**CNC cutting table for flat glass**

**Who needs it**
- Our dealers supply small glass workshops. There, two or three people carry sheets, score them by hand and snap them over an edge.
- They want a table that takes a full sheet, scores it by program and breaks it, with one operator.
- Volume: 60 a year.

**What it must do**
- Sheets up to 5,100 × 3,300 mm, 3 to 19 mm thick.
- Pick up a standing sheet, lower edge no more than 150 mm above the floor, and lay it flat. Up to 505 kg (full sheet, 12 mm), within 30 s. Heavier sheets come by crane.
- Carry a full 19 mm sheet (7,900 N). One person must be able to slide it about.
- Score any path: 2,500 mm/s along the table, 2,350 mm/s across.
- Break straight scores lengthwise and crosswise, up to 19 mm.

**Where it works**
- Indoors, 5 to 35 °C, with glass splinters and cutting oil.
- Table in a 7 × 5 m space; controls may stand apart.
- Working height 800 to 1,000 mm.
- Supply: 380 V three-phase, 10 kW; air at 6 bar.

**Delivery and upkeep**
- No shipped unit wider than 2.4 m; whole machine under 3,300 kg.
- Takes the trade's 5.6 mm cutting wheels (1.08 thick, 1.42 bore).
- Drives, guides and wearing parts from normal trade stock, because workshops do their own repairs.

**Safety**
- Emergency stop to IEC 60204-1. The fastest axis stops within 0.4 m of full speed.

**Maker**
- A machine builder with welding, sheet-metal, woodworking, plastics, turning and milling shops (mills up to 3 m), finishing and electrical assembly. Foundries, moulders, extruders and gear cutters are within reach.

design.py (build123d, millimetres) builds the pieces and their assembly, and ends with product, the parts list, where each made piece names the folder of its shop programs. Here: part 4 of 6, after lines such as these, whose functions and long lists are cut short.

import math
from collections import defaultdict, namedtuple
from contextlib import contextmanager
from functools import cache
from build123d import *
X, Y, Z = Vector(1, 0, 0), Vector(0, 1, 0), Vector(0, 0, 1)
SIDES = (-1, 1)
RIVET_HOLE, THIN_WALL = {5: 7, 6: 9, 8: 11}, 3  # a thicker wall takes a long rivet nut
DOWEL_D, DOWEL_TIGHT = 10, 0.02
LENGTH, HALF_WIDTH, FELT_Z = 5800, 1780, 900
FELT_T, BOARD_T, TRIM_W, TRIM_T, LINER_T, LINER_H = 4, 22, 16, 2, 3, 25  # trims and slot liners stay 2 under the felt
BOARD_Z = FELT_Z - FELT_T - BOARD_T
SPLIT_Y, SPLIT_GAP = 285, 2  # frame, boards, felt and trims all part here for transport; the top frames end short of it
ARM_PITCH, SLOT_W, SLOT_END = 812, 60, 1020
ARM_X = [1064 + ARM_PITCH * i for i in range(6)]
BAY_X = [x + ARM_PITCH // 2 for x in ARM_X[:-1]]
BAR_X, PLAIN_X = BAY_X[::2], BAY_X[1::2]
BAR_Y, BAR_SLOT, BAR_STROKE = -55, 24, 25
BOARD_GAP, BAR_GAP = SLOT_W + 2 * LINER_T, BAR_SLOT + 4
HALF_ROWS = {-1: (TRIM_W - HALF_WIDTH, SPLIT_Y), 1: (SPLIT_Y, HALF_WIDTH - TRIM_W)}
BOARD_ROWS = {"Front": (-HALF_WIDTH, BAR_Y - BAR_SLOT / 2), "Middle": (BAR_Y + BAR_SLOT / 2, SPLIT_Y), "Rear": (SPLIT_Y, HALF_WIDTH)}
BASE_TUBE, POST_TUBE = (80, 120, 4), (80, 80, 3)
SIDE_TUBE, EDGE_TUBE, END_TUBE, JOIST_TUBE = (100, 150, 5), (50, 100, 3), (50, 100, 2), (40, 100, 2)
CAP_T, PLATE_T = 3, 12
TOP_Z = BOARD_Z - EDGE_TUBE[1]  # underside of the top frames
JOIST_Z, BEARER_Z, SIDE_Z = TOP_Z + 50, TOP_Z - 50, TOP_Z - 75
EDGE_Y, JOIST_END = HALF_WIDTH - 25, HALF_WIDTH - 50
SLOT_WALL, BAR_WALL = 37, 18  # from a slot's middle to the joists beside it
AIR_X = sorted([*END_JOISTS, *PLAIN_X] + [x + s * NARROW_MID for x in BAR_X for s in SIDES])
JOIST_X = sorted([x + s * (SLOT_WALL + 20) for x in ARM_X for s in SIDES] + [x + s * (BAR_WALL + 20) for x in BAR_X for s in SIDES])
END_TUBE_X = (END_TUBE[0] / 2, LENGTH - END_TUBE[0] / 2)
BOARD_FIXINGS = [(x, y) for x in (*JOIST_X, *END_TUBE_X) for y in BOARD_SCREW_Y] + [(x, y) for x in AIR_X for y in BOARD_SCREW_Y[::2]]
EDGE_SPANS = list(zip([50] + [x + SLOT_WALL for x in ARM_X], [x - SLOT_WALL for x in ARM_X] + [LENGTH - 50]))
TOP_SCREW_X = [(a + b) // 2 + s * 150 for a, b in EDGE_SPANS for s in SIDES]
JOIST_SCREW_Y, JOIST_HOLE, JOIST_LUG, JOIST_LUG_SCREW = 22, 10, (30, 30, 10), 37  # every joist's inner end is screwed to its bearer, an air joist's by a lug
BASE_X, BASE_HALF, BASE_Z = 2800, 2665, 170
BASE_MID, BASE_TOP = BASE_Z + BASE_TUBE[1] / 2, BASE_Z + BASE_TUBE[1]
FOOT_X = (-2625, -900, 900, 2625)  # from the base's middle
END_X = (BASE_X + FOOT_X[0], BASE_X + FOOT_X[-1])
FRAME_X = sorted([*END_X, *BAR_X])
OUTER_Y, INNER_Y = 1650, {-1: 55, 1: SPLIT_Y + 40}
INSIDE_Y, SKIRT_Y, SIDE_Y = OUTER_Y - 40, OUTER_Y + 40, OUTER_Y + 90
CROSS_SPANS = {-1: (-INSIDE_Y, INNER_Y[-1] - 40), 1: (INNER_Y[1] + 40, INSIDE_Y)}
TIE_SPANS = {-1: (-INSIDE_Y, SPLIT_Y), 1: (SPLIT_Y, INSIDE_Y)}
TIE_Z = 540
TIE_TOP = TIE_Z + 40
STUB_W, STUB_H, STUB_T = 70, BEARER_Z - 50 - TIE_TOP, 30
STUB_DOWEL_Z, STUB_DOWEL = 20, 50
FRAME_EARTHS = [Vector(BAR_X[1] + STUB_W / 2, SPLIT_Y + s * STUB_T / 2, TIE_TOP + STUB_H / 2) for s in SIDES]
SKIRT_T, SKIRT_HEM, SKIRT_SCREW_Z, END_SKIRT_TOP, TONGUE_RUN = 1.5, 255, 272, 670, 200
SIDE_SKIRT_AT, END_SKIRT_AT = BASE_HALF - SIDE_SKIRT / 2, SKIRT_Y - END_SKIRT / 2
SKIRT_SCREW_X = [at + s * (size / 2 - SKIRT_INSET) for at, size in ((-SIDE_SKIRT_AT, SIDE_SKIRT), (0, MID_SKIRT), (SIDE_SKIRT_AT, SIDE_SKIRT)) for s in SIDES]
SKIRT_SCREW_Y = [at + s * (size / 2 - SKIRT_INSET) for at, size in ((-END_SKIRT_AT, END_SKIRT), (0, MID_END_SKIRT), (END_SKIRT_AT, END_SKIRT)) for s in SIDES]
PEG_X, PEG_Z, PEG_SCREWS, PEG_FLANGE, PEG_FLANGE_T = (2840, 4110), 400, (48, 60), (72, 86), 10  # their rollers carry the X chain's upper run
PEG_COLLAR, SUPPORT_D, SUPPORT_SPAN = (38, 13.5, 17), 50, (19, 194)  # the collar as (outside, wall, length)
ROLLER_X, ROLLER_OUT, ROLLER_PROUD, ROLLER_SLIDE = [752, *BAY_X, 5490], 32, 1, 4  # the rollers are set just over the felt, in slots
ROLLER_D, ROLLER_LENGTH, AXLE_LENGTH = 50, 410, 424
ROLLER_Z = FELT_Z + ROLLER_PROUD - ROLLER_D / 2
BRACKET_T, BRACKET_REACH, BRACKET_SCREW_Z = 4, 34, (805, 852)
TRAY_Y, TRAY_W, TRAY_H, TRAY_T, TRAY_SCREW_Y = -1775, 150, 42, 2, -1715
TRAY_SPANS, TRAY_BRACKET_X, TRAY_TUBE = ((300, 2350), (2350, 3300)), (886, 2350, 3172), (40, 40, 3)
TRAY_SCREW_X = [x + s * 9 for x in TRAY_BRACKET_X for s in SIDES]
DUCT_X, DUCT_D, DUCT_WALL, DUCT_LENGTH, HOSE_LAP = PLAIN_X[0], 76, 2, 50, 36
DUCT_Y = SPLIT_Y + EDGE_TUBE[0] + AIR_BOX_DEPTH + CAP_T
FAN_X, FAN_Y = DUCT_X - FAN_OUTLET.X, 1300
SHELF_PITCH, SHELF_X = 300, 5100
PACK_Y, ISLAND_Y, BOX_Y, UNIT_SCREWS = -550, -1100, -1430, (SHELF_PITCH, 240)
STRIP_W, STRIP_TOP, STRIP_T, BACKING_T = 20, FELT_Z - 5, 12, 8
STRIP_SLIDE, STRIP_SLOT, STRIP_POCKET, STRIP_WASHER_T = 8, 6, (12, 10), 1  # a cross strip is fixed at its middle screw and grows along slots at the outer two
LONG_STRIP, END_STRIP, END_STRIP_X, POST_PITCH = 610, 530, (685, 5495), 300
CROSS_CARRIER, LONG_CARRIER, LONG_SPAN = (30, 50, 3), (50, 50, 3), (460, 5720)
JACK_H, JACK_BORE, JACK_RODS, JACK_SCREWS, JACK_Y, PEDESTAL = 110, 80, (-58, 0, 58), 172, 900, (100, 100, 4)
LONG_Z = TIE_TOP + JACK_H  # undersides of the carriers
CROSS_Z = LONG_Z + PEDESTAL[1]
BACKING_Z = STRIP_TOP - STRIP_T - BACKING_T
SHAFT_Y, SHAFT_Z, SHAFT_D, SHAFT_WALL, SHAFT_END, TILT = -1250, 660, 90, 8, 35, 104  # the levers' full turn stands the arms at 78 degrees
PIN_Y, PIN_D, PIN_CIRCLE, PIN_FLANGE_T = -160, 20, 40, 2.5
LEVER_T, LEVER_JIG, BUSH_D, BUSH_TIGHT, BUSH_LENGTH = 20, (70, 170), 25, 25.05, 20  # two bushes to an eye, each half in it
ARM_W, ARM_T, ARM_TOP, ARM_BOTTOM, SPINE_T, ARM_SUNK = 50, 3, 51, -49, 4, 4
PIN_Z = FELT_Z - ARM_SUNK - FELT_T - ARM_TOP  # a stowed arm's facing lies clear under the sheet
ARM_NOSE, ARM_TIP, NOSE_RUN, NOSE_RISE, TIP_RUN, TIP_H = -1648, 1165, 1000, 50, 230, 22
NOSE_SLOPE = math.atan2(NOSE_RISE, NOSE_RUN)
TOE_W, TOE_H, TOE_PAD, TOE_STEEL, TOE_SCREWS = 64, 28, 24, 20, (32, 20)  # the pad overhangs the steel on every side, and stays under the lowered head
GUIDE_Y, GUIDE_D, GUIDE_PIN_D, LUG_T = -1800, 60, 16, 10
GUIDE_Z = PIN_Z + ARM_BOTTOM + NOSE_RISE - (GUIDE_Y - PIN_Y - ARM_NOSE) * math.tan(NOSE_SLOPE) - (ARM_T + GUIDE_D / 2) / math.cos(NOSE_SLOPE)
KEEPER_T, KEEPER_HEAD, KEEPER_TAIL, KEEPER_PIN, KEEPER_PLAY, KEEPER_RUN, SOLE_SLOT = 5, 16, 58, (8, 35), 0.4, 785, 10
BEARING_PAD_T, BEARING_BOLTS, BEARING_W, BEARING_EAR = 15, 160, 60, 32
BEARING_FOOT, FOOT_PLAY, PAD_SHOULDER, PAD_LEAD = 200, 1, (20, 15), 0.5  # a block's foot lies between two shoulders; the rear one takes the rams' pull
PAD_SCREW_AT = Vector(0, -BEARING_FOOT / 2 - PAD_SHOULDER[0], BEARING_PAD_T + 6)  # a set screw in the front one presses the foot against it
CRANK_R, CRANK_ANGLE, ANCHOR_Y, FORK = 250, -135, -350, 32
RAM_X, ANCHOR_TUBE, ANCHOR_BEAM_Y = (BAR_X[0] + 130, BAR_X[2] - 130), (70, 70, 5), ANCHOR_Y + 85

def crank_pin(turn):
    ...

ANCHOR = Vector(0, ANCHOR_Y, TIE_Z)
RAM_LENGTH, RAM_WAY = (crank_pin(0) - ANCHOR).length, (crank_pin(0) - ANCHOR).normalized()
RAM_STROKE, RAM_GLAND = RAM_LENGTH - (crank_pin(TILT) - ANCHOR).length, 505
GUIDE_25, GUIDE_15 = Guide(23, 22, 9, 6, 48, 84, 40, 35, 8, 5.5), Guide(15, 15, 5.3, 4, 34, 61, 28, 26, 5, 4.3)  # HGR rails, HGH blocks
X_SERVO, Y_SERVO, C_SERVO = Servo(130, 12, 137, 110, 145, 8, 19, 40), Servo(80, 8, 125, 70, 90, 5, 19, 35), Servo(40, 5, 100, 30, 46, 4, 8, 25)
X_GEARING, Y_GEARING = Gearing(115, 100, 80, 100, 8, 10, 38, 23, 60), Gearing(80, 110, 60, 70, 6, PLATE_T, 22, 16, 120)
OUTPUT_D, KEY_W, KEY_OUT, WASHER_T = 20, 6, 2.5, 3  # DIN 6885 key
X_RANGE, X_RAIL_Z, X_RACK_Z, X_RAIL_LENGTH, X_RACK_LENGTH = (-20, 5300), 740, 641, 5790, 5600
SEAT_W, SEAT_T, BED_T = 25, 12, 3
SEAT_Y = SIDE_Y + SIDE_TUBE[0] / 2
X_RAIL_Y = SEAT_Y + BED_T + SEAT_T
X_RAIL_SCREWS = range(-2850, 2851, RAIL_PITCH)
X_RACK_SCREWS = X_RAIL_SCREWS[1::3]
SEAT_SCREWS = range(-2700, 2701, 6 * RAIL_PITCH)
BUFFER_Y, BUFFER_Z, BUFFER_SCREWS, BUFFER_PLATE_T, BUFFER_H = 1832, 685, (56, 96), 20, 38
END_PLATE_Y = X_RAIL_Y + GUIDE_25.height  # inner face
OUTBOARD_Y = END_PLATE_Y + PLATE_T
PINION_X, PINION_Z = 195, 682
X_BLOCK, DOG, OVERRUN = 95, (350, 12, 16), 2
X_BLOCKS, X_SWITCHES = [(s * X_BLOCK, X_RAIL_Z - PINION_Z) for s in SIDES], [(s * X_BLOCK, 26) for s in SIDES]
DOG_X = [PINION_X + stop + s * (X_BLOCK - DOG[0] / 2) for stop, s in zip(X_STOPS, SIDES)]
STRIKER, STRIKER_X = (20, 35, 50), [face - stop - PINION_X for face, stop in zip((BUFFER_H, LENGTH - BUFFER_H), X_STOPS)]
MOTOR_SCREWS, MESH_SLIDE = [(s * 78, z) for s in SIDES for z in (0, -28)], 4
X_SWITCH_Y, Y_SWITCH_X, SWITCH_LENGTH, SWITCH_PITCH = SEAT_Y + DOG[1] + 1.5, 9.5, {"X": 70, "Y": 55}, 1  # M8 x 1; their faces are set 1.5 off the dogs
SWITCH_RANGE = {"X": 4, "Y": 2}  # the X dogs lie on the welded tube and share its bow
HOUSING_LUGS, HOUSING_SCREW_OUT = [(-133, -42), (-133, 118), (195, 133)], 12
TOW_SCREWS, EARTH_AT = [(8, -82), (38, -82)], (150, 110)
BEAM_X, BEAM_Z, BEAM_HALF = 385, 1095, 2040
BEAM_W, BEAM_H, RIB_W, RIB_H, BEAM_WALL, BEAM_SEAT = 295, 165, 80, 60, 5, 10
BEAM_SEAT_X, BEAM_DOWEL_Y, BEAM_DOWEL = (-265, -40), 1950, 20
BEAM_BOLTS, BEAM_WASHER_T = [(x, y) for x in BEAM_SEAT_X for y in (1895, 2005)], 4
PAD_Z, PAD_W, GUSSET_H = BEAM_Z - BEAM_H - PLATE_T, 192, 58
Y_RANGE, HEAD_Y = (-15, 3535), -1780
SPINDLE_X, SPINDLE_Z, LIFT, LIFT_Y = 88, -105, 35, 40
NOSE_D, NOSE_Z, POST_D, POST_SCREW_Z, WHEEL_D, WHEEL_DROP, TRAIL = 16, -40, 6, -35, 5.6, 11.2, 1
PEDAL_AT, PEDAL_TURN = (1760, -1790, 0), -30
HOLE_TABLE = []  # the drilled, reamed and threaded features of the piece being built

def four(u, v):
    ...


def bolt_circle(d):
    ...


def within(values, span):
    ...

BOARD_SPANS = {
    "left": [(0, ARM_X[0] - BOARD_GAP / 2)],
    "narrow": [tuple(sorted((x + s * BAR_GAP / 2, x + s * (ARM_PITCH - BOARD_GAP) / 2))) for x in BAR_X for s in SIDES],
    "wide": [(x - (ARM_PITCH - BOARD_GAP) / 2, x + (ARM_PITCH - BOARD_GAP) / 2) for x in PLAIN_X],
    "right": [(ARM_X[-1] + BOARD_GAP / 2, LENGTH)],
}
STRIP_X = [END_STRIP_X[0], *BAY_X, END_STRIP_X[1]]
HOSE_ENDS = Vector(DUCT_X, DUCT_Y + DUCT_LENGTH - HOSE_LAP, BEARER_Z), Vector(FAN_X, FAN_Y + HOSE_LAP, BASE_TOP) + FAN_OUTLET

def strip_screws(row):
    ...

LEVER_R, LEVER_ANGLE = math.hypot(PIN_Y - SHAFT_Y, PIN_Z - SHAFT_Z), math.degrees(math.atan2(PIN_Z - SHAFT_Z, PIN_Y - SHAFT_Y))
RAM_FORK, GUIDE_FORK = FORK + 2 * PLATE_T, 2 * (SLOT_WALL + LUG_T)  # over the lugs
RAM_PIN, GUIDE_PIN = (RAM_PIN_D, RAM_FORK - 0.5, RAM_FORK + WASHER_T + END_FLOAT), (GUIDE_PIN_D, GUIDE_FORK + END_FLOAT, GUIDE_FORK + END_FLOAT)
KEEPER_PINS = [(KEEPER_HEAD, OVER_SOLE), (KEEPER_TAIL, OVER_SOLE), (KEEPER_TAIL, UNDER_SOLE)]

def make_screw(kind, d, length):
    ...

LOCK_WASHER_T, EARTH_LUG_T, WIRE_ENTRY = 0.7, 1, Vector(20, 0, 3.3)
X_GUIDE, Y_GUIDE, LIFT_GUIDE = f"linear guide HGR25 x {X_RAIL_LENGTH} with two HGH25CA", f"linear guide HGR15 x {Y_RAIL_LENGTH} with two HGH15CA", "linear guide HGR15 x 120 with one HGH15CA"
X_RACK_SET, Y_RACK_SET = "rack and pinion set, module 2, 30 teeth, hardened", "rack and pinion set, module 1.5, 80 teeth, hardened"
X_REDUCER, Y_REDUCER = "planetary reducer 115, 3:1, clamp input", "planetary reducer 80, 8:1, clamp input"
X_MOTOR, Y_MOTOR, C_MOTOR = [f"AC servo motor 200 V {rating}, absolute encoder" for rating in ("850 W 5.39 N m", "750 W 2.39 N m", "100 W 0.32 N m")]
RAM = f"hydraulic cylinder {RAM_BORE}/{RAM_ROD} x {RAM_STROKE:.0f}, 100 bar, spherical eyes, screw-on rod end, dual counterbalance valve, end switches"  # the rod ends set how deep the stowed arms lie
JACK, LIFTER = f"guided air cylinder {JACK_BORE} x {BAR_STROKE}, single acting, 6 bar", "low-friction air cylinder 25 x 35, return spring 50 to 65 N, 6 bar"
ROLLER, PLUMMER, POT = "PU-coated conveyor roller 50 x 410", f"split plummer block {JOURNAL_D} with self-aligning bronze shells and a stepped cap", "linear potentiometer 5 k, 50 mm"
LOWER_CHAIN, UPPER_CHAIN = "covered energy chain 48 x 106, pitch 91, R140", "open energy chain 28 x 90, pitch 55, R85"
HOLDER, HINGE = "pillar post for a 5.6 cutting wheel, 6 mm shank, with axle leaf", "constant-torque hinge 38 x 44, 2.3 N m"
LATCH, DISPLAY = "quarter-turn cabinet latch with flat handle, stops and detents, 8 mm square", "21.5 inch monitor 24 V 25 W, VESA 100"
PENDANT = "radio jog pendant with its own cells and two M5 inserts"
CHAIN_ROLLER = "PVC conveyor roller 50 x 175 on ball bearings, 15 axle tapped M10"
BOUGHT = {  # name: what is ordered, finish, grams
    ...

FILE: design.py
    "Edge roller": (ROLLER, "#f5a088 plastic", 900),
    "Edge roller axle": (ROLLER, "zinc steel", 560),
    "Support roller": (CHAIN_ROLLER, "grey plastic", 250),
    "Peg": (CHAIN_ROLLER, "zinc steel", 250),
    "Lever bush": ("oil-filled sintered bronze bush 20 x 25 x 20", "bronze", 24),
    "X chain link": (LOWER_CHAIN, "#1c1717 plastic", 145),
    "X chain end": (LOWER_CHAIN, "#1c1717 plastic", 145),
    "Y chain link": (UPPER_CHAIN, "#38332f plastic", 55),
    "Y chain end": (UPPER_CHAIN, "#38332f plastic", 55),
    "Pedal": ("guarded foot switch 24 V 1 A", "#b9bcbc paint", 900),
    "Fan": ("multi-stage centrifugal fan 380 V 2.2 kW, 3 kPa, with inlet guard", "grey paint", 42000),
    "Air hose": ("EPDM air hose 76", "black rubber", 1100),
    "Hose clip": ("worm-drive hose clip 70-90", "stainless steel", 35),
    "Power pack": ("hydraulic power pack 380 V 2.2 kW, 100 bar, 9 l/min, with relief valve and 24 V 4/3 valve", "dark grey paint", 35000),
    "Valve island": ("air filter with automatic drain, regulator and five 24 V 2 W solenoid valves on a plate", "aluminium", 5500),
    "Terminal box": ("IP54 terminal box 400 V with terminals, earth stud, glands and two Han 24B sockets", "light grey paint", 8000),
    "Bar cylinder": (JACK, "aluminium", 3000),
    "Bar piston": (JACK, "steel", 1500),

    "Plummer base": (PLUMMER, "dark grey paint", 4000),
    "Plummer cap": (PLUMMER, "dark grey paint", 2700),
    "Ram barrel": (RAM, "black paint", 12000),
    "Ram rod": (RAM, "chrome", 7400),
    "X rail": (X_GUIDE, "steel", 18600),
    "X block": (X_GUIDE, "steel", 510),
    "Y rail": (Y_GUIDE, "steel", 5600),
    "Y block": (Y_GUIDE, "steel", 180),
    "Lift rail": (LIFT_GUIDE, "steel", 175),
    "Lift block": (LIFT_GUIDE, "steel", 180),
    "X rack": (X_RACK_SET, "steel", 23000),
    "X pinion": (X_RACK_SET, "blackened steel", 450),
    "Y rack": (Y_RACK_SET, "steel", 11800),
    "Y pinion": (Y_RACK_SET, "blackened steel", 1350),
    "X reducer": (X_REDUCER, "aluminium", 3800),
    "X reducer carrier": (X_REDUCER, "steel", 1200),
    "X reducer sun": (X_REDUCER, "steel", 300),
    "Y reducer": (Y_REDUCER, "aluminium", 1300),
    "Y reducer carrier": (Y_REDUCER, "steel", 600),
    "Y reducer sun": (Y_REDUCER, "steel", 250),
    "X servo": (X_MOTOR, "black paint", 4100),
    "X rotor": (X_MOTOR, "steel", 1400),
    "Y servo": (Y_MOTOR, "black paint", 1700),
    "Y rotor": (Y_MOTOR, "steel", 700),
    "C servo": (C_MOTOR, "black paint", 380),
    "C rotor": (C_MOTOR, "steel", 120),
    **{f"{axis} switch": (f"inductive proximity switch M8 x 1, {length} long, {SWITCH_RANGE[axis]} mm, 24 V", "chrome", 20) for axis, length in SWITCH_LENGTH.items()},
    "Lift cylinder": (LIFTER, "aluminium", 240),
    "Lift piston": (LIFTER, "steel", 130),
    "Potentiometer": (POT, "aluminium", 90),
    "Potentiometer rod": (POT, "steel", 25),
    "Edge sensor": ("optical glass-edge sensor 24 V", "black plastic", 25),
    "Oil tank": ("cutting-oil tank 0.2 l with vented cap", "#e8dfb0 plastic", 260),
    "Pressure valve": ("proportional pressure valve 24 V 4 W, 0 to 6 bar", "light grey paint", 250),
    "Oil valve": ("solenoid oil valve 24 V 2 W", "brass", 110),
    "Oil swivel": ("rotary push-in fitting M5 for 4 mm tube", "brass", 10),
    "Standoff": ("brass hex spacer M3 x 10, male-female", "brass", 2),
    "Spindle pulley": ("timing pulley 3M, 40 teeth, bore 16", "aluminium", 40),
    "Motor pulley": ("timing pulley 3M, 20 teeth, bore 8", "aluminium", 12),
    "Belt": ("timing belt 210-3M-9", "black rubber", 5),
    "Pillar post": (HOLDER, "steel", 6),
    "Axle leaf": (HOLDER, "blackened steel", 0.12),
    "Fixed leaf": (HINGE, "black paint", 35),
    "Moving leaf": (HINGE, "black paint", 28),
    "Hood stop": ("polyurethane bumper 14 x 7, M4 stud", "light grey plastic", 3),
    "Lamp": ("red LED panel lamp 24 V 0.4 W, M8 x 1", "#e8303a plastic", 5),
    "Latch body": (LATCH, "black plastic", 70),
    "Latch handle": (LATCH, "black plastic", 80),
    "Monitor": (DISPLAY, "black plastic", 2400),
    "Monitor screen": (DISPLAY, "#dfeef2 plastic", 600),
    "Keyboard": ("wireless keyboard with its own cells", "#26282b plastic", 480),
    "Mouse": ("wireless mouse with its own cell", "#26282b plastic", 85),
    "Mouse mat": ("mouse mat 125 x 140", "#35313a plastic", 25),
    "Pendant back": (PENDANT, "black plastic", 260),
    "Pendant front": (PENDANT, "#f4603a plastic", 150),
    "Pendant aerial": (PENDANT, "black plastic", 8),
    "Pot magnet": ("neodymium pot magnet 32, 200 N, M5 stud", "black paint", 70),
    "Touch panel": ("7 inch touch panel 24 V 6 W, M4 studs", "#55585a plastic", 520),
    "Selector": ("22 mm selector switch 24 V 2 A", "black plastic", 30),
    **{f"{colour} button": ("22 mm push button 24 V 2 A, " + colour.lower(), f"{finish} plastic", 25) for colour, finish in (("White", "#e4e6e6"), ("Green", "#4fc7a0"), ("Red", "#d83a5c"))},
    "Emergency stop": ("22 mm emergency stop button 24 V 2 A, two break contacts, turn to release", "#d8203c plastic", 45),
    "Hold button": ("22 mm mushroom push button 24 V 2 A, yellow", "#f6d820 plastic", 55),
    "Ring nut": ("knurled ring nut M22 x 1.5", "black plastic", 3),
    "Isolator handle": ("padlockable rotary handle for an isolator, 22 mm centre fixing", "#d8402a plastic", 70),
    "Isolator": ("four-pole isolator switch 400 V 32 A", "light grey plastic", 180),
    "Mains inlet": ("Han 24B bulkhead housing with pin insert, 400 V 35 A", "light grey paint", 260),
    "Hooded plug": ("Han 24B side-entry hood with insert, 400 V", "light grey paint", 420),
    "Mains plug": ("IEC 60309 plug 400 V 32 A, five poles", "#c8302a plastic", 260),
    "Cable gland": ("cable gland M32 x 1.5 with strain relief", "black plastic", 28),
    "Gland nut": ("lock nut for a cable gland M32 x 1.5", "black plastic", 6),
    "Desk grommet": ("EPDM cable grommet for a 30 hole in a 1.5 wall", "black rubber", 3),
    "Cable ramp": ("drop-over rubber cable ramp 250 x 45 with two channels 35 x 30, two 600 lengths, with floor screws and plugs", "black rubber", 9600),
    "Filter fan": ("cabinet filter fan 24 V 6 W, with guards", "light grey plastic", 380),
    "Servo drive": ("servo drive 220 V 1 kW, 7.6 A, 17 A peak, with STO, braking resistor and dynamic brake", "dark grey plastic", 1500),
    "Swivel drive": ("servo drive 220 V 100 W, 0.9 A, 3.2 A peak, with STO", "dark grey plastic", 800),
    "Controller": ("industrial PC 24 V 60 W with motion card, 32 inputs, 16 outputs of 2 A and radio receivers", "aluminium", 2400),
    "Power supply": ("power supply 220 V to 24 V 15 A, fused", "aluminium", 900),
    "Switchgear": ("rail with 25 A breaker, line filter, two motor breakers, four contactors 400 V and a timed safety relay", "light grey plastic", 3200),
    "Terminal rail": ("rail with 48 spring terminals 400 V 24 A", "grey plastic", 600),
    "Glass sheet": ("float glass 6 mm", "clear", 56700),
}
STANDARD_PARTS = {"Foot nut": "ISO4032 M20", "Frame nut": "ISO4032 M12", "Spindle nut": "ISO4035 M10x1", "Switch nut": "ISO4035 M8x1", "Pin clip": "DIN6799 12",
                  "Tow nut": "ISO7040 M6", "Chain nut": "ISO7040 M5", "Motor nut": "ISO10511 M4", "Strip washer": "ISO7089 M5",
                  "Stub dowel": f"ISO2338 {DOWEL_D}x{STUB_DOWEL}", "Beam dowel": f"ISO2338 {DOWEL_D}x{BEAM_DOWEL}", "Keeper pin": "ISO2338 {}x{}".format(*KEEPER_PIN),
                  "Cutting wheel": "carbide glass-cutting wheel 5.6 x 1.08, bore 1.42, 145 degrees", "Wheel axle": "carbide axle 1.39 x 4.2 for a glass-cutting wheel",
                  "Bearing inner": "BEARING 6001", "Bearing outer": "BEARING 6001"}

# ==== Putting it together: each step below places its copies, and is a step of the order

PLACES, BODIES, SCREWS, THREADS = defaultdict(list), defaultdict(list), {}, {}
JOINS, JOINTS, COUPLES, LOOPS, STEPS = [], [], [], [], [[]]


@cache
def shape(name):
    if name in SCREWS:
        return make_screw(*SCREWS[name])
    HOLE_TABLE.clear()
    part = globals()["make_" + name.lower().replace(" ", "_")]()
    THREADS[name] = [{"male": h.kind == "stud", "d": h.d, "pitch": h.pitch, "from": h.at, "to": h.at + h.way * h.depth} for h in HOLE_TABLE if h.kind in ("tap", "stud")]
    return part


def copies(name):
    return [place * shape(name) for place in PLACES[name]]


def place(name, places, body="frame"):
    names = []
    for at in places if isinstance(places, list) else [places]:
        PLACES[name].append(at)
        names.append(f"{name}-{len(PLACES[name])}")
    BODIES[body] += names
    return names


def step(names, side=Z, travel=150, **how):
    straight = {} if how.keys() & {"path", "in_place"} else {"from": side, "travel": travel}
    STEPS[-1].append({"put": list(names), **straight, **how})
    return names


def put(name, places, side=Z, travel=150, body="frame", **how):
    return step(place(name, places, body), side, travel, **how)


@contextmanager
def group(name, side=Z, travel=1200, **how):
    STEPS.append([])
    yield
    steps = STEPS.pop()
    STEPS[-1].append({"group": name, "steps": steps})
    step(["@" + name], side, travel, **how)


def facing(at, way, x_way=None):
    """A place whose own z points that way."""
    return Plane(at, x_dir=x_way, z_dir=way).location


def screws(kind, d, length, points, side, body="frame", **how):
    """On the fan, the power pack and all that moves, screws without a lock nut go in with medium thread-locker; none in the hood's plastics."""
    name = f"{kind} screw M{d}x{length}"
    SCREWS[name] = (kind, d, length)
    return put(name, [facing(p, side) for p in points], side, length + 2, body, **how)


@cache
def extent(copy):
    name, number = copy.rsplit("-", 1)
    return (PLACES[name][int(number) - 1] * shape(name)).bounding_box(optimal=False)


def join(kind, these, those):
    """Joins each of these copies to those that it lies against; glue needs more than an edge."""
    for a in these:
        for b in those:
            gaps = sorted(map(max, extent(a).min - extent(b).max, extent(b).min - extent(a).max))
            if gaps[2] < 0.4 and (kind != "glue" or gaps[1] < -0.4):
                JOINS.append([a, b, kind])
    return these


def weld(name, places, onto, side=Z, travel=150, body="frame"):
    """MIG fillet welds."""
    return join("weld", put(name, places, side, travel, body), onto)


def rivet_nuts(d, points, side, grip, kinds, wall, body="frame"):
    """Sets rivet nuts in the wall of those kinds of piece, and gives the places of the screws' heads over that grip."""
    hosts = [f"{kind}-{k + 1}" for kind in kinds for k in range(len(PLACES[kind]))]
    join("crimp", put("Long " * (wall > THIN_WALL) + f"M{d} rivet nut", [facing(p, side) for p in points], side, 22, body), hosts)
    return [Vector(p) + side * grip for p in points]


def joint(name, kind, on, at, axis, moves=None, **more):
    JOINTS.append({"name": name, "type": kind, "on": on, "moves": moves or name, "at": at, "axis": axis, **more})


def earth_point(at, out, body="frame", **how):
    put("Lock washer", facing(at, out), out, 20, body, **how)
    put("Earth lug", facing(at + out * LOCK_WASHER_T, out, -Z), out, 20, body, **how)
    screws("Cap", 6, 10, [at + out * (LOCK_WASHER_T + EARTH_LUG_T)], out, body, **how)


HALVES, HANDS = {-1: "Front", 1: "Rear"}, {-1: "Left", 1: "Right"}


def build_base_half(s):
    half, out, rows = HALVES[s], Y * s, (s * OUTER_Y, INNER_Y[s])
    beams = put("Outer base beam", Pos(BASE_X, rows[0], BASE_MID) * Rot(0, 0, 90 + 90 * s))
    shelf = SHELF_X if s < 0 else FAN_X
    cross = weld(f"{half} base end", [Pos(x, CROSS_SPANS[s][0], BASE_MID) for x in END_X], beams)
    cross += weld(f"{half} shelf tube", [Pos(shelf + k * SHELF_PITCH / 2, CROSS_SPANS[s][0], BASE_MID) for k in SIDES], beams)
    beams = beams + weld("Inner base beam", Pos(BASE_X, rows[1], BASE_MID), cross)
    weld("Base cap", [Pos(BASE_X + k * (BASE_HALF - CAP_T / 2), y, BASE_MID) for k in SIDES for y in rows], beams)
    feet = [(BASE_X + x, y) for x in FOOT_X for y in rows]
    weld("Foot plate", [Pos(x, y, BASE_Z) for x, y in feet], beams, -Z)
    legs = weld("Outer leg", [Pos(x, rows[0], BASE_TOP) for x in FRAME_X], beams)
    legs += weld("Inner leg", [Pos(x, rows[1], BASE_TOP) for x in FRAME_X], beams)
    if s < 0:
        legs += weld("Peg leg", [Pos(x, rows[0], BASE_TOP) for x in PEG_X], beams)
    ties = weld(f"{half} tie", [Pos(x, TIE_SPANS[s][0], TIE_Z) for x in BAR_X], legs, travel=300)
    ties += weld(f"{half} end tie", [Pos(x, TIE_SPANS[s][0], TIE_Z) for x in END_X], legs, travel=300)
    weld("Pedestal", [Pos(x, s * JACK_Y, TIE_TOP + PEDESTAL[1] / 2) for x in BAR_X], ties)
    stubs = weld("Stub" if s < 0 else "Rear stub", [Pos(x, SPLIT_Y + s * STUB_T / 2, TIE_TOP) for x in FRAME_X], ties)
    bearers = weld(f"{half} bearer", Pos(0, SPLIT_Y + 25 * s, BEARER_Z), stubs)
    weld("Edge cap", [Pos(x, SPLIT_Y + 25 * s, BEARER_Z) for x in (CAP_T / 2, LENGTH - CAP_T / 2)], bearers)
    side = weld(f"{half} side beam", Pos(0, s * SIDE_Y, SIDE_Z), legs, out)
    weld("Side beam end", [Pos(x, s * SIDE_Y, SIDE_Z) for x in (PLATE_T / 2, LENGTH - PLATE_T / 2)], side, out)
    weld("Switch dog", [Pos(x, s * (SEAT_Y + DOG[1] / 2), PINION_Z + X_SWITCHES[0][1]) for x in DOG_X], side, out)
    if s < 0:
        weld("Tray bracket", [Pos(x, TRAY_Y, BASE_Z - 20) for x in TRAY_BRACKET_X], beams, -Z)
        weld("Bearing pad", [Pos(x, SHAFT_Y, TIE_TOP) for x in BAR_X], ties)
        anchors = weld("Anchor beam", [Pos((a + b) / 2, ANCHOR_BEAM_Y, TIE_Z) for a, b in zip(BAR_X, BAR_X[1:])], ties)
        weld("Anchor lug", [Pos(x + k * (FORK + PLATE_T) / 2, ANCHOR_Y, TIE_Z) for x in RAM_X for k in SIDES], anchors, -Y)
        join("press", put("Stub dowel", [facing((x, SPLIT_Y - STUB_DOWEL / 2, TIE_TOP + STUB_DOWEL_Z), Y) for x in FRAME_X], Y, 60), stubs)
    else:
        parts = bearers
        for name in ("Air box", "Air box lid", "Duct"):
            parts = weld(name, Pos(DUCT_X, DUCT_Y, BEARER_Z), parts, Y)
    earth_point(FRAME_EARTHS[s > 0], X, path=[X * 30, -out * 150])
    for k, (x, y) in enumerate(feet):
        with group(f"{half} foot {k + 1}", -Z, 60):
            put("Levelling foot", Pos(x, y, 0))
            put("Foot nut", Pos(x, y, BASE_Z - 38), Z, 80)


def unit(name, x, y):
    """It slides in along its shelf tubes from the side, and comes out so when a skirt is off."""
    side = 1 if y > 0 else -1
    heads = rivet_nuts(8, [(x + u, y + v, BASE_TOP) for u, v in four(*UNIT_SCREWS)], Z, 6, [f"{HALVES[side]} shelf tube"], BASE_TUBE[2])
    put(name, Pos(x, y, BASE_TOP), Y * side, HALF_WIDTH + 350 - abs(y))
    screws("Cap", 8, 25, heads, Z)


def build_base():
    for s in SIDES:
        with group(f"{HALVES[s]} base", Z if s < 0 else Y, 300):
            build_base_half(s)
    screws("Cap", 12, 80, [(x, SPLIT_Y - STUB_T, TIE_TOP + STUB_H / 2) for x in FRAME_X], -Y)  # with non-setting sealant round the air ports between the bearers
    put("Frame nut", [facing((x, SPLIT_Y + STUB_T, TIE_TOP + STUB_H / 2), Y) for x in FRAME_X], Y, 30)
    for s, half in HALVES.items():
        seats = [facing((LENGTH / 2, s * (SEAT_Y + BED_T), z), Y * s, X) for z in (X_RAIL_Z, X_RACK_Z)]
        beds = join("glue", put("Seat bed", seats, in_place="poured"), [f"{half} side beam-1"])
        join("glue", put("Seat", seats, Y * s), beds)
        screws("Sunk", 5, 20, [(seat * Pos(x, 0, SEAT_T - 0.5)).position for seat in seats for x in SEAT_SCREWS], Y * s)
    with group("air hose", Y, 60):
        hose = put("Air hose", Pos(HOSE_ENDS[0]))
        for end, s in zip(HOSE_ENDS, SIDES):
            join("clamp", put("Hose clip", facing(end - Y * s * HOSE_LAP / 2, -Z, X), Y * s, 40), hose)
    join("press", hose, ["Duct-1"])  # pushed on; the clips are what grips
    unit("Fan", FAN_X, FAN_Y)
    for name, y in (("Power pack", PACK_Y), ("Valve island", ISLAND_Y), ("Terminal box", BOX_Y)):
        unit(name, SHELF_X, y)


def pinned(name, at, side, body="frame"):
    """A headed pin that goes in from that side, and its clip."""
    fork, (_, _, grip) = (RAM_FORK, RAM_PIN) if name == "Ram pin" else (GUIDE_FORK, GUIDE_PIN)
    head = at + side * fork / 2
    put(name, facing(head, -side), side, grip + 8, body)
    if name == "Ram pin":
        put("Pin washer", facing(head - side * fork, -side), -side, 20, body)
        put("Pin shim", facing(head - side * (fork + WASHER_T), -side), -side, 20, body)
    put("Pin clip", facing(head - side * (grip + 0.22), -side, -Z), Z, 25, body)


def build_tilt():
    axis = Vector(0, SHAFT_Y, SHAFT_Z)
    joint("tilt", "hinge", "frame", axis + X * BAR_X[1], X, "levers", range=[0, TILT])
    put("Plummer base", [Pos(axis + X * x) for x in BAR_X], Z, 300)
    with group("tilt shaft"):
        shaft = put("Tilt shaft", Pos(axis + X * ARM_X[0]), body="levers")
        journals = zip((BAR_X[0], BAR_X[1] - 5, BAR_X[2]), (90, 90, -90))  # the outer two locate the shaft by their collars
        threaded = [("Journal", x, Rot(0, turn, 0)) for x, turn in journals] + [("Lever", x, Rot(LEVER_ANGLE, 0, 0)) for x in ARM_X]
        threaded += [("Crank", x + s * (FORK + PLATE_T) / 2, Rot(CRANK_ANGLE, 0, 0)) for x in RAM_X for s in SIDES]
        for name, x, turn in sorted(threaded, key=lambda t: abs(t[1] - BAR_X[1])):
            weld(name, Pos(axis + X * x) * turn, shaft, X if x > BAR_X[1] else -X, 2100 - abs(x - BAR_X[1]), "levers")
        for x, way in ((ARM_X[0] - SHAFT_END, -X), (ARM_X[-1] + SHAFT_END, X)):
            weld("Shaft cap", facing(axis + X * x, way), shaft, way, 30, "levers")
        levers = [f"Lever-{k + 1}" for k in range(6)]
        for s in SIDES:
            join("press", put("Lever bush", [facing((x + s * BUSH_LENGTH / 2, PIN_Y, PIN_Z), X * -s) for x in ARM_X], X * s, 40, "levers"), levers)
    put("Plummer cap", [Pos(axis + X * x) for x in BAR_X], Z, 300)
    screws("Set", 8, PAD_SHOULDER[0], [PAD_SCREW_AT + (x, SHAFT_Y, TIE_TOP) for x in BAR_X], -Y)  # with thread-locker
    screws("Cap", 12, 110, [(x, SHAFT_Y + s * BEARING_BOLTS / 2, SHAFT_Z + BEARING_EAR) for x in BAR_X for s in SIDES], Z)
    for k, (x, side) in enumerate(zip(RAM_X, (X, -X)), 1):
        anchor, eye = ANCHOR + X * x, crank_pin(0) + X * x
        step(place("Ram barrel", facing(anchor, RAM_WAY, X), f"ram {k}") + place("Ram rod", facing(eye, RAM_WAY, X), f"rod {k}"), path=[[0, 0, -75], side * 200])
        pinned("Ram pin", anchor, side)
        pinned("Ram pin", eye, side, "levers")
        joint(f"ram {k}", "hinge", "frame", anchor, X, range=[-10, 10])
        joint(f"rod {k}", "slide", f"ram {k}", eye, RAM_WAY, range=[-RAM_STROKE, 0])
        LOOPS.append({"between": [f"rod {k}", "levers"], "at": eye, "axis": X})
    for k, x in enumerate(ARM_X, 1):
        build_arm(f"arm {k}", f"keeper {k}", x)


def build_arm(arm, keeper, x):
    pin, slope = Pos(x, PIN_Y, PIN_Z), Rot(-math.degrees(NOSE_SLOPE), 0, 0)
    toe, guide, sides = pin * Pos(0, ARM_NOSE, ARM_TOP), Pos(x, GUIDE_Y, GUIDE_Z) * slope, [s * (ARM_W - ARM_T) / 2 for s in SIDES]
    along = guide.y_axis.direction
    with group(arm, Z, 300):
        spine = put("Arm spine", pin, body=arm)
        weld("Arm foot", toe, spine, -Z, body=arm)
        tails = weld("Arm tail", [pin * Pos(u, 0, 0) for u in sides], spine, -Z, body=arm)
        noses = weld("Arm nose", [pin * Pos(u, ARM_NOSE, 0) for u in sides], spine + tails, -Z, body=arm)
        weld("Arm sole", [pin * Pos(s * (ARM_W + SOLE_SLOT) / 4, ARM_NOSE, ARM_BOTTOM + NOSE_RISE) * slope for s in SIDES], noses, -Z, body=arm)
        with group(keeper, -along, 100):
            plate = weld("Keeper", guide, put("Keeper stirrup", guide, body=keeper), along, 60, keeper)
            join("press", put("Keeper pin", [guide * facing((-KEEPER_PIN[1] / 2, y, z), X) for y, z in KEEPER_PINS], X, 30, keeper), plate)
        put("Foot pad", toe, body=arm)
        screws("Sunk", 5, 40, [toe.position + (u, v, TOE_H - 2) for u, v in four(*TOE_SCREWS)], Z, arm)
        join("glue", put("Arm facing", pin, body=arm), spine)
    put("Arm pin", facing((x - ARM_W / 2, PIN_Y, PIN_Z), X, Y), -X, 60, arm)
    screws("Sunk", 3, 6, [(x - ARM_W / 2 - PIN_FLANGE_T, PIN_Y + y, PIN_Z + z) for y, z in bolt_circle(PIN_CIRCLE)], -X, arm)
    joint(arm, "hinge", "levers", pin.position, X, range=[-32, 0.1])
    joint(keeper, "slide", arm, guide.position, along, range=[-0.1, KEEPER_RUN])
    LOOPS.append({"between": [keeper, "frame"], "at": guide.position, "axis": X})


BARS = {"long bar": [(x, BAR_Y, TIE_TOP) for x in BAR_X], **{f"cross bar {k}": [(x, s * JACK_Y, TIE_TOP + PEDESTAL[1]) for s in SIDES] for k, x in enumerate(BAR_X, 1)}}


def build_carriers():
    for bar, jacks in BARS.items():
        seat, wall, length = ("Front tie", POST_TUBE[2], 25) if bar == "long bar" else ("Pedestal", PEDESTAL[2], 30)
        heads = rivet_nuts(6, [(x, y + s * JACK_SCREWS / 2, z) for x, y, z in jacks for s in SIDES], Z, 10, [seat], wall)
        step(place("Bar cylinder", [Pos(j) for j in jacks]) + place("Bar piston", [Pos(j) for j in jacks], bar), Z, 400)
        screws("Cap", 6, length, heads, Z)
        if bar == "long bar":
            with group("long carrier", Z, 400):
                carrier = put("Long carrier", Pos(LONG_SPAN[0], BAR_Y, LONG_Z + 25), body=bar)
                weld("Bar post", [Pos(x + s * POST_PITCH / 2, BAR_Y, BACKING_Z) for x in STRIP_X for s in SIDES], carrier, body=bar)
        else:
            put("Cross carrier", Pos(jacks[0][0], 0, CROSS_Z + 25), Z, 200, bar)
        screws("Cap", 8, 16, [(x, y, z + JACK_H + 3) for x, y, z in jacks], Z, bar)
        joint(bar, "slide", "frame", jacks[0], Z, range=[0, BAR_STROKE])
        if bar == "long bar":
            build_tilt()


def top_frame(edge, half, span):
    """Welds the joists within a span, and the end tubes beside it, to its edge tube; the air joists' seams are airtight."""
    joists = weld(f"{HALVES[half]} joist", [Pos(x, SPLIT_Y, JOIST_Z) for x in within(JOIST_X, span)], edge)
    ducts = weld(f"{HALVES[half]} air joist", [Pos(x, SPLIT_Y, JOIST_Z) for x in within(AIR_X, span)], edge)
    weld("Joist cap", [Pos(x, SPLIT_Y + half * (SPLIT_GAP + CAP_T / 2), JOIST_Z) * Rot(0, 0, 90) for x in within(AIR_X, span)], ducts)
    weld("Joist lug", [Pos(x, SPLIT_Y + half * JOIST_SCREW_Y, TOP_Z) for x in within(AIR_X, span)], ducts)
    for x in within(END_TUBE_X, (span[0] - 50, span[1] + 50)):
        end = weld(f"{HALVES[half]} end tube", Pos(x, SPLIT_Y, JOIST_Z), edge)
        weld("Edge cap", Pos(x, half * (HALF_WIDTH - CAP_T / 2), JOIST_Z) * Rot(0, 0, 90), end)
    return joists


def build_top():
    frame_heads = rivet_nuts(8, [(x, s * EDGE_Y, TOP_Z) for x in TOP_SCREW_X for s in SIDES], Z, EDGE_TUBE[2], ["Front side beam", "Rear side beam"], SIDE_TUBE[2])
    rows, bearers = [SPLIT_Y + s * JOIST_SCREW_Y for s in SIDES], ["Front bearer", "Rear bearer"]
    joist_heads = rivet_nuts(8, [(x, y, TOP_Z) for x in (*JOIST_X, *END_TUBE_X) for y in rows], Z, JOIST_TUBE[2], bearers, EDGE_TUBE[2])
    lug_heads = rivet_nuts(8, [(x + JOIST_LUG_SCREW, y, TOP_Z) for x in AIR_X for y in rows], Z, JOIST_LUG[2], bearers, EDGE_TUBE[2])
    for k, x in enumerate(BAR_X, 1):
        rivet_nuts(5, [(x, y, CROSS_Z + CROSS_CARRIER[1]) for row in SIDES for y in strip_screws(row)], Z, 0, ["Cross carrier"], CROSS_CARRIER[2], f"cross bar {k}")
    for k, (span, kind) in enumerate(zip(EDGE_SPANS, ["Left", *["Middle"] * 5, "Right"]), 1):
        with group(f"bay {k}", Z, 300):
            edge = put(f"{kind} edge tube", Pos(span[0], -EDGE_Y, JOIST_Z))
            top_frame(edge, -1, span)
            weld("Guide lug", [Pos(x, GUIDE_Y, GUIDE_Z) for x in within([x + s * (SLOT_WALL + LUG_T / 2) for x in ARM_X for s in SIDES], span)], edge, -Y)
    with group("rear top", Z, 300):
        edge = put("Rear edge tube", Pos(EDGE_SPANS[0][0], EDGE_Y, JOIST_Z))
        joists = top_frame(edge, 1, (0, LENGTH))
        ends = weld("Slot end", [Pos(x, SLOT_END + 20, JOIST_Z) for x in ARM_X], joists)
    screws("Cap", 8, 25, frame_heads, Z)
    screws("Cap", 8, 20, joist_heads, Z)  # with non-setting sealant on these threads and round the air ports
    screws("Cap", 8, 30, lug_heads, Z)
    for k, x in enumerate(ARM_X, 1):
        at = Vector(x, GUIDE_Y, GUIDE_Z)
        put("Guide roller", facing(at, X), -Y, 80, f"guide roller {k}")
        joint(f"guide roller {k}", "hinge", "frame", at, X)
        pinned("Guide pin", at, -X)
    boards = []  # bedded in non-setting sealant round the air holes and screws
    for kind, spans in BOARD_SPANS.items():
        for row in BOARD_ROWS:
            boards += put(f"{row} {kind} board", [Pos(x, 0, BOARD_Z) for x, _ in spans])
    put("Tapping screw", [Pos(x, y, FELT_Z - FELT_T) for x, y in BOARD_FIXINGS], Z, 35)
    fillers = join("glue", put("Slot filler", [Pos(x, SLOT_END, BOARD_Z) for x in ARM_X]), boards + ends + edge)
    boards += fillers
    z = FELT_Z - FELT_T
    trims = put("Rear trim", Pos(0, HALF_WIDTH - TRIM_W, z)) + put("Left trim", Pos(0, -HALF_WIDTH, z))
    trims += put("Middle trim", [Pos(x + BOARD_GAP / 2, -HALF_WIDTH, z) for x in ARM_X[:-1]]) + put("Right trim", Pos(ARM_X[-1] + BOARD_GAP / 2, -HALF_WIDTH, z))
    for s, half in HALVES.items():
        trims += put(f"{half} end trim", [Pos(x, HALF_ROWS[s][0], z) * Rot(0, 0, 90) for x in (TRIM_W, LENGTH)])
    for row in BOARD_ROWS:
        liners = put(f"{row} liner", [Pos(x + s * (SLOT_W + LINER_T) / 2, 0, z) for x in ARM_X for s in SIDES], Z, 50)
        join("glue", liners, [name for name in boards if name.startswith(row)])
    liners = put("End liner", [Pos(x, SLOT_END - LINER_T / 2, z) * Rot(0, 0, 90) for x in ARM_X], Z, 50)
    join("glue", liners, fillers)
    join("glue", trims, boards)
    for x, kind in zip(STRIP_X, ["left", "slit", "plain", "slit", "plain", "slit", "right"]):
        for half in HALVES.values():
            join("glue", put(f"{half} {kind} felt", Pos(x, 0, z), Z, 50), boards)
    for k, x in enumerate(BAR_X, 1):
        step([name for half in HALVES.values() for name in place(f"{half} cross strip", Pos(x, 0, STRIP_TOP), f"cross bar {k}")])
        screws("Sunk", 5, 70, [(x, strip_screws(row)[1], STRIP_TOP - 1) for row in SIDES], Z, f"cross bar {k}")
        floors = [Vector(x, y, STRIP_TOP - STRIP_POCKET[1]) for row in SIDES for y in strip_screws(row)[::2]]
        put("Strip washer", [Pos(at) for at in floors], Z, 20, f"cross bar {k}")
        screws("Cap", 5, 60, [at + Z * STRIP_WASHER_T for at in floors], Z, f"cross bar {k}")  # only snug, so that the strip slides under them
    put("Strip backing", [Pos(x, BAR_Y, STRIP_TOP - STRIP_T) for x in STRIP_X], body="long bar")
    for name, columns in (("Long strip", BAY_X), ("End strip", END_STRIP_X)):
        put(name, [Pos(x, BAR_Y, STRIP_TOP) for x in columns], body="long bar")
    screws("Sunk", 5, 30, [(x + s * POST_PITCH / 2, BAR_Y, STRIP_TOP - 1) for x in STRIP_X for s in SIDES], Z, "long bar")

def build_fittings():
    seats = [(x + s * (AXLE_LENGTH / 2 + BRACKET_REACH), -HALF_WIDTH, z) for x in ROLLER_X for s in SIDES for z in BRACKET_SCREW_Z]
    heads = rivet_nuts(6, seats, -Y, BRACKET_T, ["Left edge tube", "Middle edge tube", "Right edge tube"], EDGE_TUBE[2])
    for k, x in enumerate(ROLLER_X, 1):
        at = Vector(x, -HALF_WIDTH - ROLLER_OUT, ROLLER_Z)
        with group(f"edge roller {k}", Z, 150):
            step(place("Edge roller axle", Pos(at)) + place("Edge roller", Pos(at), f"edge roller {k}"))
            for s, hand in HANDS.items():
                put(f"{hand} roller bracket", Pos(x + s * AXLE_LENGTH / 2, -HALF_WIDTH, ROLLER_Z), X * s, 30)
                screws("Button", 8, 16, [at + X * s * (AXLE_LENGTH / 2 + BRACKET_T)], X * s)
        joint(f"edge roller {k}", "hinge", "frame", at, X)
    screws("Cap", 6, 20, heads, -Y)
    for s in SIDES:
        low = rivet_nuts(6, [(BASE_X + x, s * SKIRT_Y, SKIRT_SCREW_Z) for x in SKIRT_SCREW_X], Y * s, SKIRT_T, ["Outer base beam"], BASE_TUBE[2])
        high = rivet_nuts(6, [(BASE_X + x, s * SIDE_Y, SIDE_Z - 75) for x in SKIRT_SCREW_X], -Z, SKIRT_T, [f"{HALVES[s]} side beam"], SIDE_TUBE[2])
        kinds = ("Side", "Middle peg", "Side peg") if s < 0 else ("Side", "Middle", "Side")
        for kind, x in zip(kinds, (-SIDE_SKIRT_AT, 0, SIDE_SKIRT_AT)):
            put(f"{kind} skirt", Pos(BASE_X + x, s * SKIRT_Y, BASE_Z) * Rot(0, 0, 90 + 90 * s), Y * s, 200)
        screws("Button", 6, 20, low, Y * s)
        screws("Button", 6, 20, high, -Z)
    for s in SIDES:
        x = BASE_X + s * BASE_HALF
        heads = rivet_nuts(6, [(x, y, SKIRT_SCREW_Z) for y in SKIRT_SCREW_Y], X * s, SKIRT_T, ["Front base end", "Rear base end"], BASE_TUBE[2])
        heads += rivet_nuts(6, [(x, y, TIE_Z) for y in SKIRT_SCREW_Y], X * s, SKIRT_T, ["Front end tie", "Rear end tie"], POST_TUBE[2])
        for kind, y in (("Service" if s > 0 else "End", -END_SKIRT_AT), ("Middle end", 0), ("End", END_SKIRT_AT)):
            put(f"{kind} skirt", Pos(x, y, BASE_Z) * Rot(0, 0, 90 * s), X * s, 400)
        screws("Button", 6, 20, heads, X * s)
    y = -SKIRT_Y - PEG_FLANGE_T
    for k, x in enumerate(PEG_X, 1):
        heads = rivet_nuts(6, [(x + u, -SKIRT_Y, PEG_Z + v) for u, v in four(*PEG_SCREWS)], -Y, PEG_FLANGE_T, ["Peg leg"], POST_TUBE[2])
        root = facing((x, y, PEG_Z), -Y)
        with group(f"peg {k}", -Y, 200):
            weld("Peg collar", root, put("Peg flange", Pos(x, -SKIRT_Y, PEG_Z)), -Y)
            step(place("Peg", root) + place("Support roller", root, f"support roller {k}"), -Y, 220)
            screws("Sunk", 10, 40, [(x, -SKIRT_Y - 0.5, PEG_Z)], Y)
        screws("Cap", 6, 25, heads, -Y)
        joint(f"support roller {k}", "hinge", "frame", root.position - Y * sum(SUPPORT_SPAN) / 2, Y)
    heads = rivet_nuts(6, [(x, TRAY_SCREW_Y, BASE_Z) for x in TRAY_SCREW_X], Z, TRAY_T, ["Tray bracket"], TRAY_TUBE[2])
    for name, span in zip(("Long tray", "Short tray"), TRAY_SPANS):
        put(name, Pos(span[0], TRAY_Y, BASE_Z), -Y, 200)
    screws("Cap", 6, 16, heads, Z)
    put("Pedal", Pos(PEDAL_AT) * Rot(0, 0, PEDAL_TURN), -Y, 200)


def build_drive(axis, name, flange, out, socket, body, gearing, servo):
    """Reducer and servo behind a mounting face, with the pinion on the output; socket is the way that the motor's plug faces."""
    at, back = facing(flange, out, socket), facing(flange - out * gearing.length, out, socket)
    wheel, rotor = f"{name} pinion", f"{name} rotor"
    _, carrier, sun = step(place(f"{axis} reducer", at, body) + place(f"{axis} reducer carrier", at, wheel) + place(f"{axis} reducer sun", at, rotor), -out, 70)
    screws("Cap", gearing.screw, 25, [(at * Pos(x, y, gearing.plate)).position for x, y in bolt_circle(gearing.circle)], out, body)
    pinions = put(f"{axis} pinion", at * Pos(0, 0, gearing.shoulder), out, 40, wheel)
    put("Pinion washer", at * Pos(0, 0, gearing.shoulder + gearing.face), out, 30, wheel)
    screws("Cap", 6, 16, [flange + out * (gearing.shoulder + gearing.face + WASHER_T)], out, wheel)
    _, shaft = step(place(f"{axis} servo", back, body) + place(f"{axis} rotor", back, rotor), -out, 60)
    screws("Cap", servo.screw, 25 if servo.screw == 8 else 20, [(back * Pos(x, y, -servo.ear)).position for x, y in bolt_circle(servo.circle)], -out, body)
    JOINS.append([sun, shaft, "clamp"])
    joint(wheel, "hinge", body, flange, out)
    joint(rotor, "hinge", body, flange, out)
    return pinions[0], [sun, carrier]


def mesh(name, slide, rack, pinion, gears, gearing, ratio, turn):
    COUPLES.append({"follows": f"{name} pinion", "drive": slide, "ratio": turn * 360 / (math.pi * gearing.pinion), "between": [pinion, rack], "unit": True})
    COUPLES.append({"follows": f"{name} rotor", "drive": f"{name} pinion", "ratio": ratio, "between": gears, "unit": True})


def switches(axis, points, out, depth, body):
    """Proximity switches screwed through a plate from its outer face, with lock nuts."""
    put(f"{axis} switch", [facing(p - out * depth, out) for p in points], out, depth + 5, body)
    put("Switch nut", [facing(p, out) for p in points], out, SWITCH_LENGTH[axis] + 5 - depth, body)


def build_x_side(s):
    out, half = Y * s, HALVES[s]
    blocks = [facing((PINION_X + x, s * X_RAIL_Y, X_RAIL_Z), out, X) for x, z in X_BLOCKS]
    _, *blocks = step(place("X rail", facing((LENGTH / 2, s * X_RAIL_Y, X_RAIL_Z), out, X)) + place("X block", blocks, "bridge"), out, 100)
    heads = [(LENGTH / 2 + x, s * (X_RAIL_Y + GUIDE_25.rail_h - GUIDE_25.sink), X_RAIL_Z) for x in X_RAIL_SCREWS]
    covered = [at for at in heads if any(abs(at[0] - PINION_X - x) < GUIDE_25.length / 2 for x, z in X_BLOCKS)]
    screws("Cap", 6, 25, [at for at in heads if at not in covered], out)
    screws("Cap", 6, 25, covered, out, aside=dict.fromkeys(blocks, X * 90))
    racks = put("X rack", Pos(LENGTH / 2, s * X_RAIL_Y, X_RACK_Z) * Rot(0, 0, 90 + 90 * s), out, 100)
    screws("Cap", 6, 30, [(LENGTH / 2 + x, s * (X_RAIL_Y + 17), X_RACK_Z) for x in X_RACK_SCREWS], out)
    for x, way in ((0, -X), (LENGTH, X)):
        with group(f"{half} buffer at {x}", way, 100):
            put("Buffer plate", Pos(Vector(x, s * SIDE_Y, SIDE_Z) + way * BUFFER_PLATE_T / 2) * Rot(0, 0, 90 - 90 * s))
            put("X buffer", facing((x, s * BUFFER_Y, BUFFER_Z), -way), -way, 20)
        screws("Cap", 10, 35, [Vector(x, s * SIDE_Y + y, SIDE_Z + z) + way * BUFFER_PLATE_T for y, z in four(*BUFFER_SCREWS)], way)
    face = Vector(PINION_X, s * OUTBOARD_Y, PINION_Z)
    with group(f"{half} bridge end", out, 200):
        plate = put("End plate", Pos(face - out * PLATE_T / 2), body="bridge")
        gussets = weld("Pad gusset", [Pos(x, s * (OUTBOARD_Y + (PAD_W - PLATE_T) / 2), PAD_Z) for x in (BEAM_X - BEAM_W + 4, BEAM_X - 4)], plate, out, body="bridge")
        weld("Beam pad", Pos(BEAM_X, s * END_PLATE_Y, PAD_Z + PLATE_T / 2) * Rot(90 - 90 * s, 0, 0), plate + gussets, body="bridge")
        weld("Housing lug", [Pos(face + (x, s * HOUSING_SCREW_OUT, z)) * Rot(0, 0, 180 * (x > 0)) for x, z in HOUSING_LUGS], plate, out, 40, "bridge")
        weld("Striker", [Pos(PINION_X + x - k * STRIKER[0] / 2, s * (END_PLATE_Y - STRIKER[1] / 2), BUFFER_Z) for x, k in zip(STRIKER_X, SIDES)], plate, -out, 40, "bridge")
        switches("X", [face + (x, 0, z) for x, z in X_SWITCHES], out, OUTBOARD_Y - X_SWITCH_Y, "bridge")
        name, flange = f"{half.lower()} X", face + out * X_GEARING.plate
        put("Motor plate", Pos((face + flange) / 2), out, 40, "bridge")
        put("Wide washer", [facing(flange + (x, 0, z), out) for x, z in MOTOR_SCREWS], out, 20, "bridge")
        screws("Cap", 8, 25, [flange + (x, s * BEAM_WASHER_T, z) for x, z in MOTOR_SCREWS], out, "bridge")
        mesh(name, "X", racks[0], *build_drive("X", name, flange, -out, Z, "bridge", X_GEARING, X_SERVO), X_GEARING, 3, -s)
    screws("Cap", 6, 18, [face + (x + u, 0, z + v) for x, z in X_BLOCKS for u, v in four(GUIDE_25.holes, GUIDE_25.holes)], out, "bridge")


BEAM = Vector(BEAM_X, 0, BEAM_Z)
BRIDGE_EARTH = Vector(PINION_X + EARTH_AT[0], -OUTBOARD_Y, PINION_Z + EARTH_AT[1])
HEAD = BEAM + Y * HEAD_Y
TOOL = HEAD + (SPINDLE_X, 0, SPINDLE_Z)
WHEEL = TOOL + (-TRAIL, 0, NOSE_Z - WHEEL_DROP)


LINKS = {}  # each chain's links from the moving end, as (body, place of the middle)


def build_chain(axis, chain, bed, rise, lies_on, towed_by, screwed_from, lengths):
    """Link by link from the moving end; the links that never leave either run are one body with their end"""
    pitch, free = chain.pitch, chain.bend + chain.lifted
    pins = [Vector(chain.start + k * pitch, 0, chain.height / 2) for k in range(chain.lower + 1)]
    for k in range(1, chain.bend - 1):
        pins.insert(0, pins[0] - X.rotate(Axis.Y, k * chain.angle) * pitch)
    towed = Vector(chain.towed, 0, chain.height / 2 + rise)
    chord = (towed - pins[0]) / 2
    elbow = pins[0] + chord + chord.cross(Y).normalized() * math.sqrt(pitch**2 - chord.length**2)
    pins = [towed + X * k * pitch for k in range(chain.upper, -1, -1)] + [elbow] + pins
    bodies = [towed_by if k < 0 else f"{axis} chain {min(k, free)}" for k in range(-chain.upper, len(pins) - 1 - chain.upper)]
    eyes = [bed * facing(a, (b - a).cross(Y), b - a) for a, b in zip(pins, pins[1:])]
    screwed = (0, chain.upper + free, len(eyes) - 1)
    names = [place(f"{axis} chain {'end' if k in screwed else 'link'}", at, body)[0] for k, (at, body) in enumerate(zip(eyes, bodies))]
    for every_other in (names[::2], names[1::2]):
        step(every_other, in_place="opened")  # the chain comes snapped together, and is laid in whole
    JOINS.extend([a, b, "linked"] for a, b, one, other in zip(names, names[1:], bodies, bodies[1:]) if one == other)
    for k in range(free + 1):
        link, hinge = chain.upper + k, -bed.y_axis.direction
        bent = round(eyes[link - 1].x_axis.direction.get_signed_angle(eyes[link].x_axis.direction, hinge))
        joint(bodies[link], "hinge", bodies[link - 1], eyes[link].position, hinge, range=[-bent - 15, chain.angle + 5 - bent], limp=True)
    LINKS[axis] = [(body, at * Pos(pitch / 2, 0, 0)) for body, at in zip(bodies, eyes)]
    anchors = [(bed * Pos(x, y, chain.height)).position for x in chain.fixed for y in chain.screws]
    screws("Cap", 5, lengths[0], anchors, Z, lies_on)
    screws("Cap", 5, lengths[1], [(bed * Pos(chain.moving, y, towed.Z)).position + screwed_from * chain.height / 2 for y in chain.screws], screwed_from, towed_by)
    LOOPS.extend({"between": [bodies[-1], lies_on], "at": at - Z * chain.height / 2, "axis": Z} for at in anchors[::2])
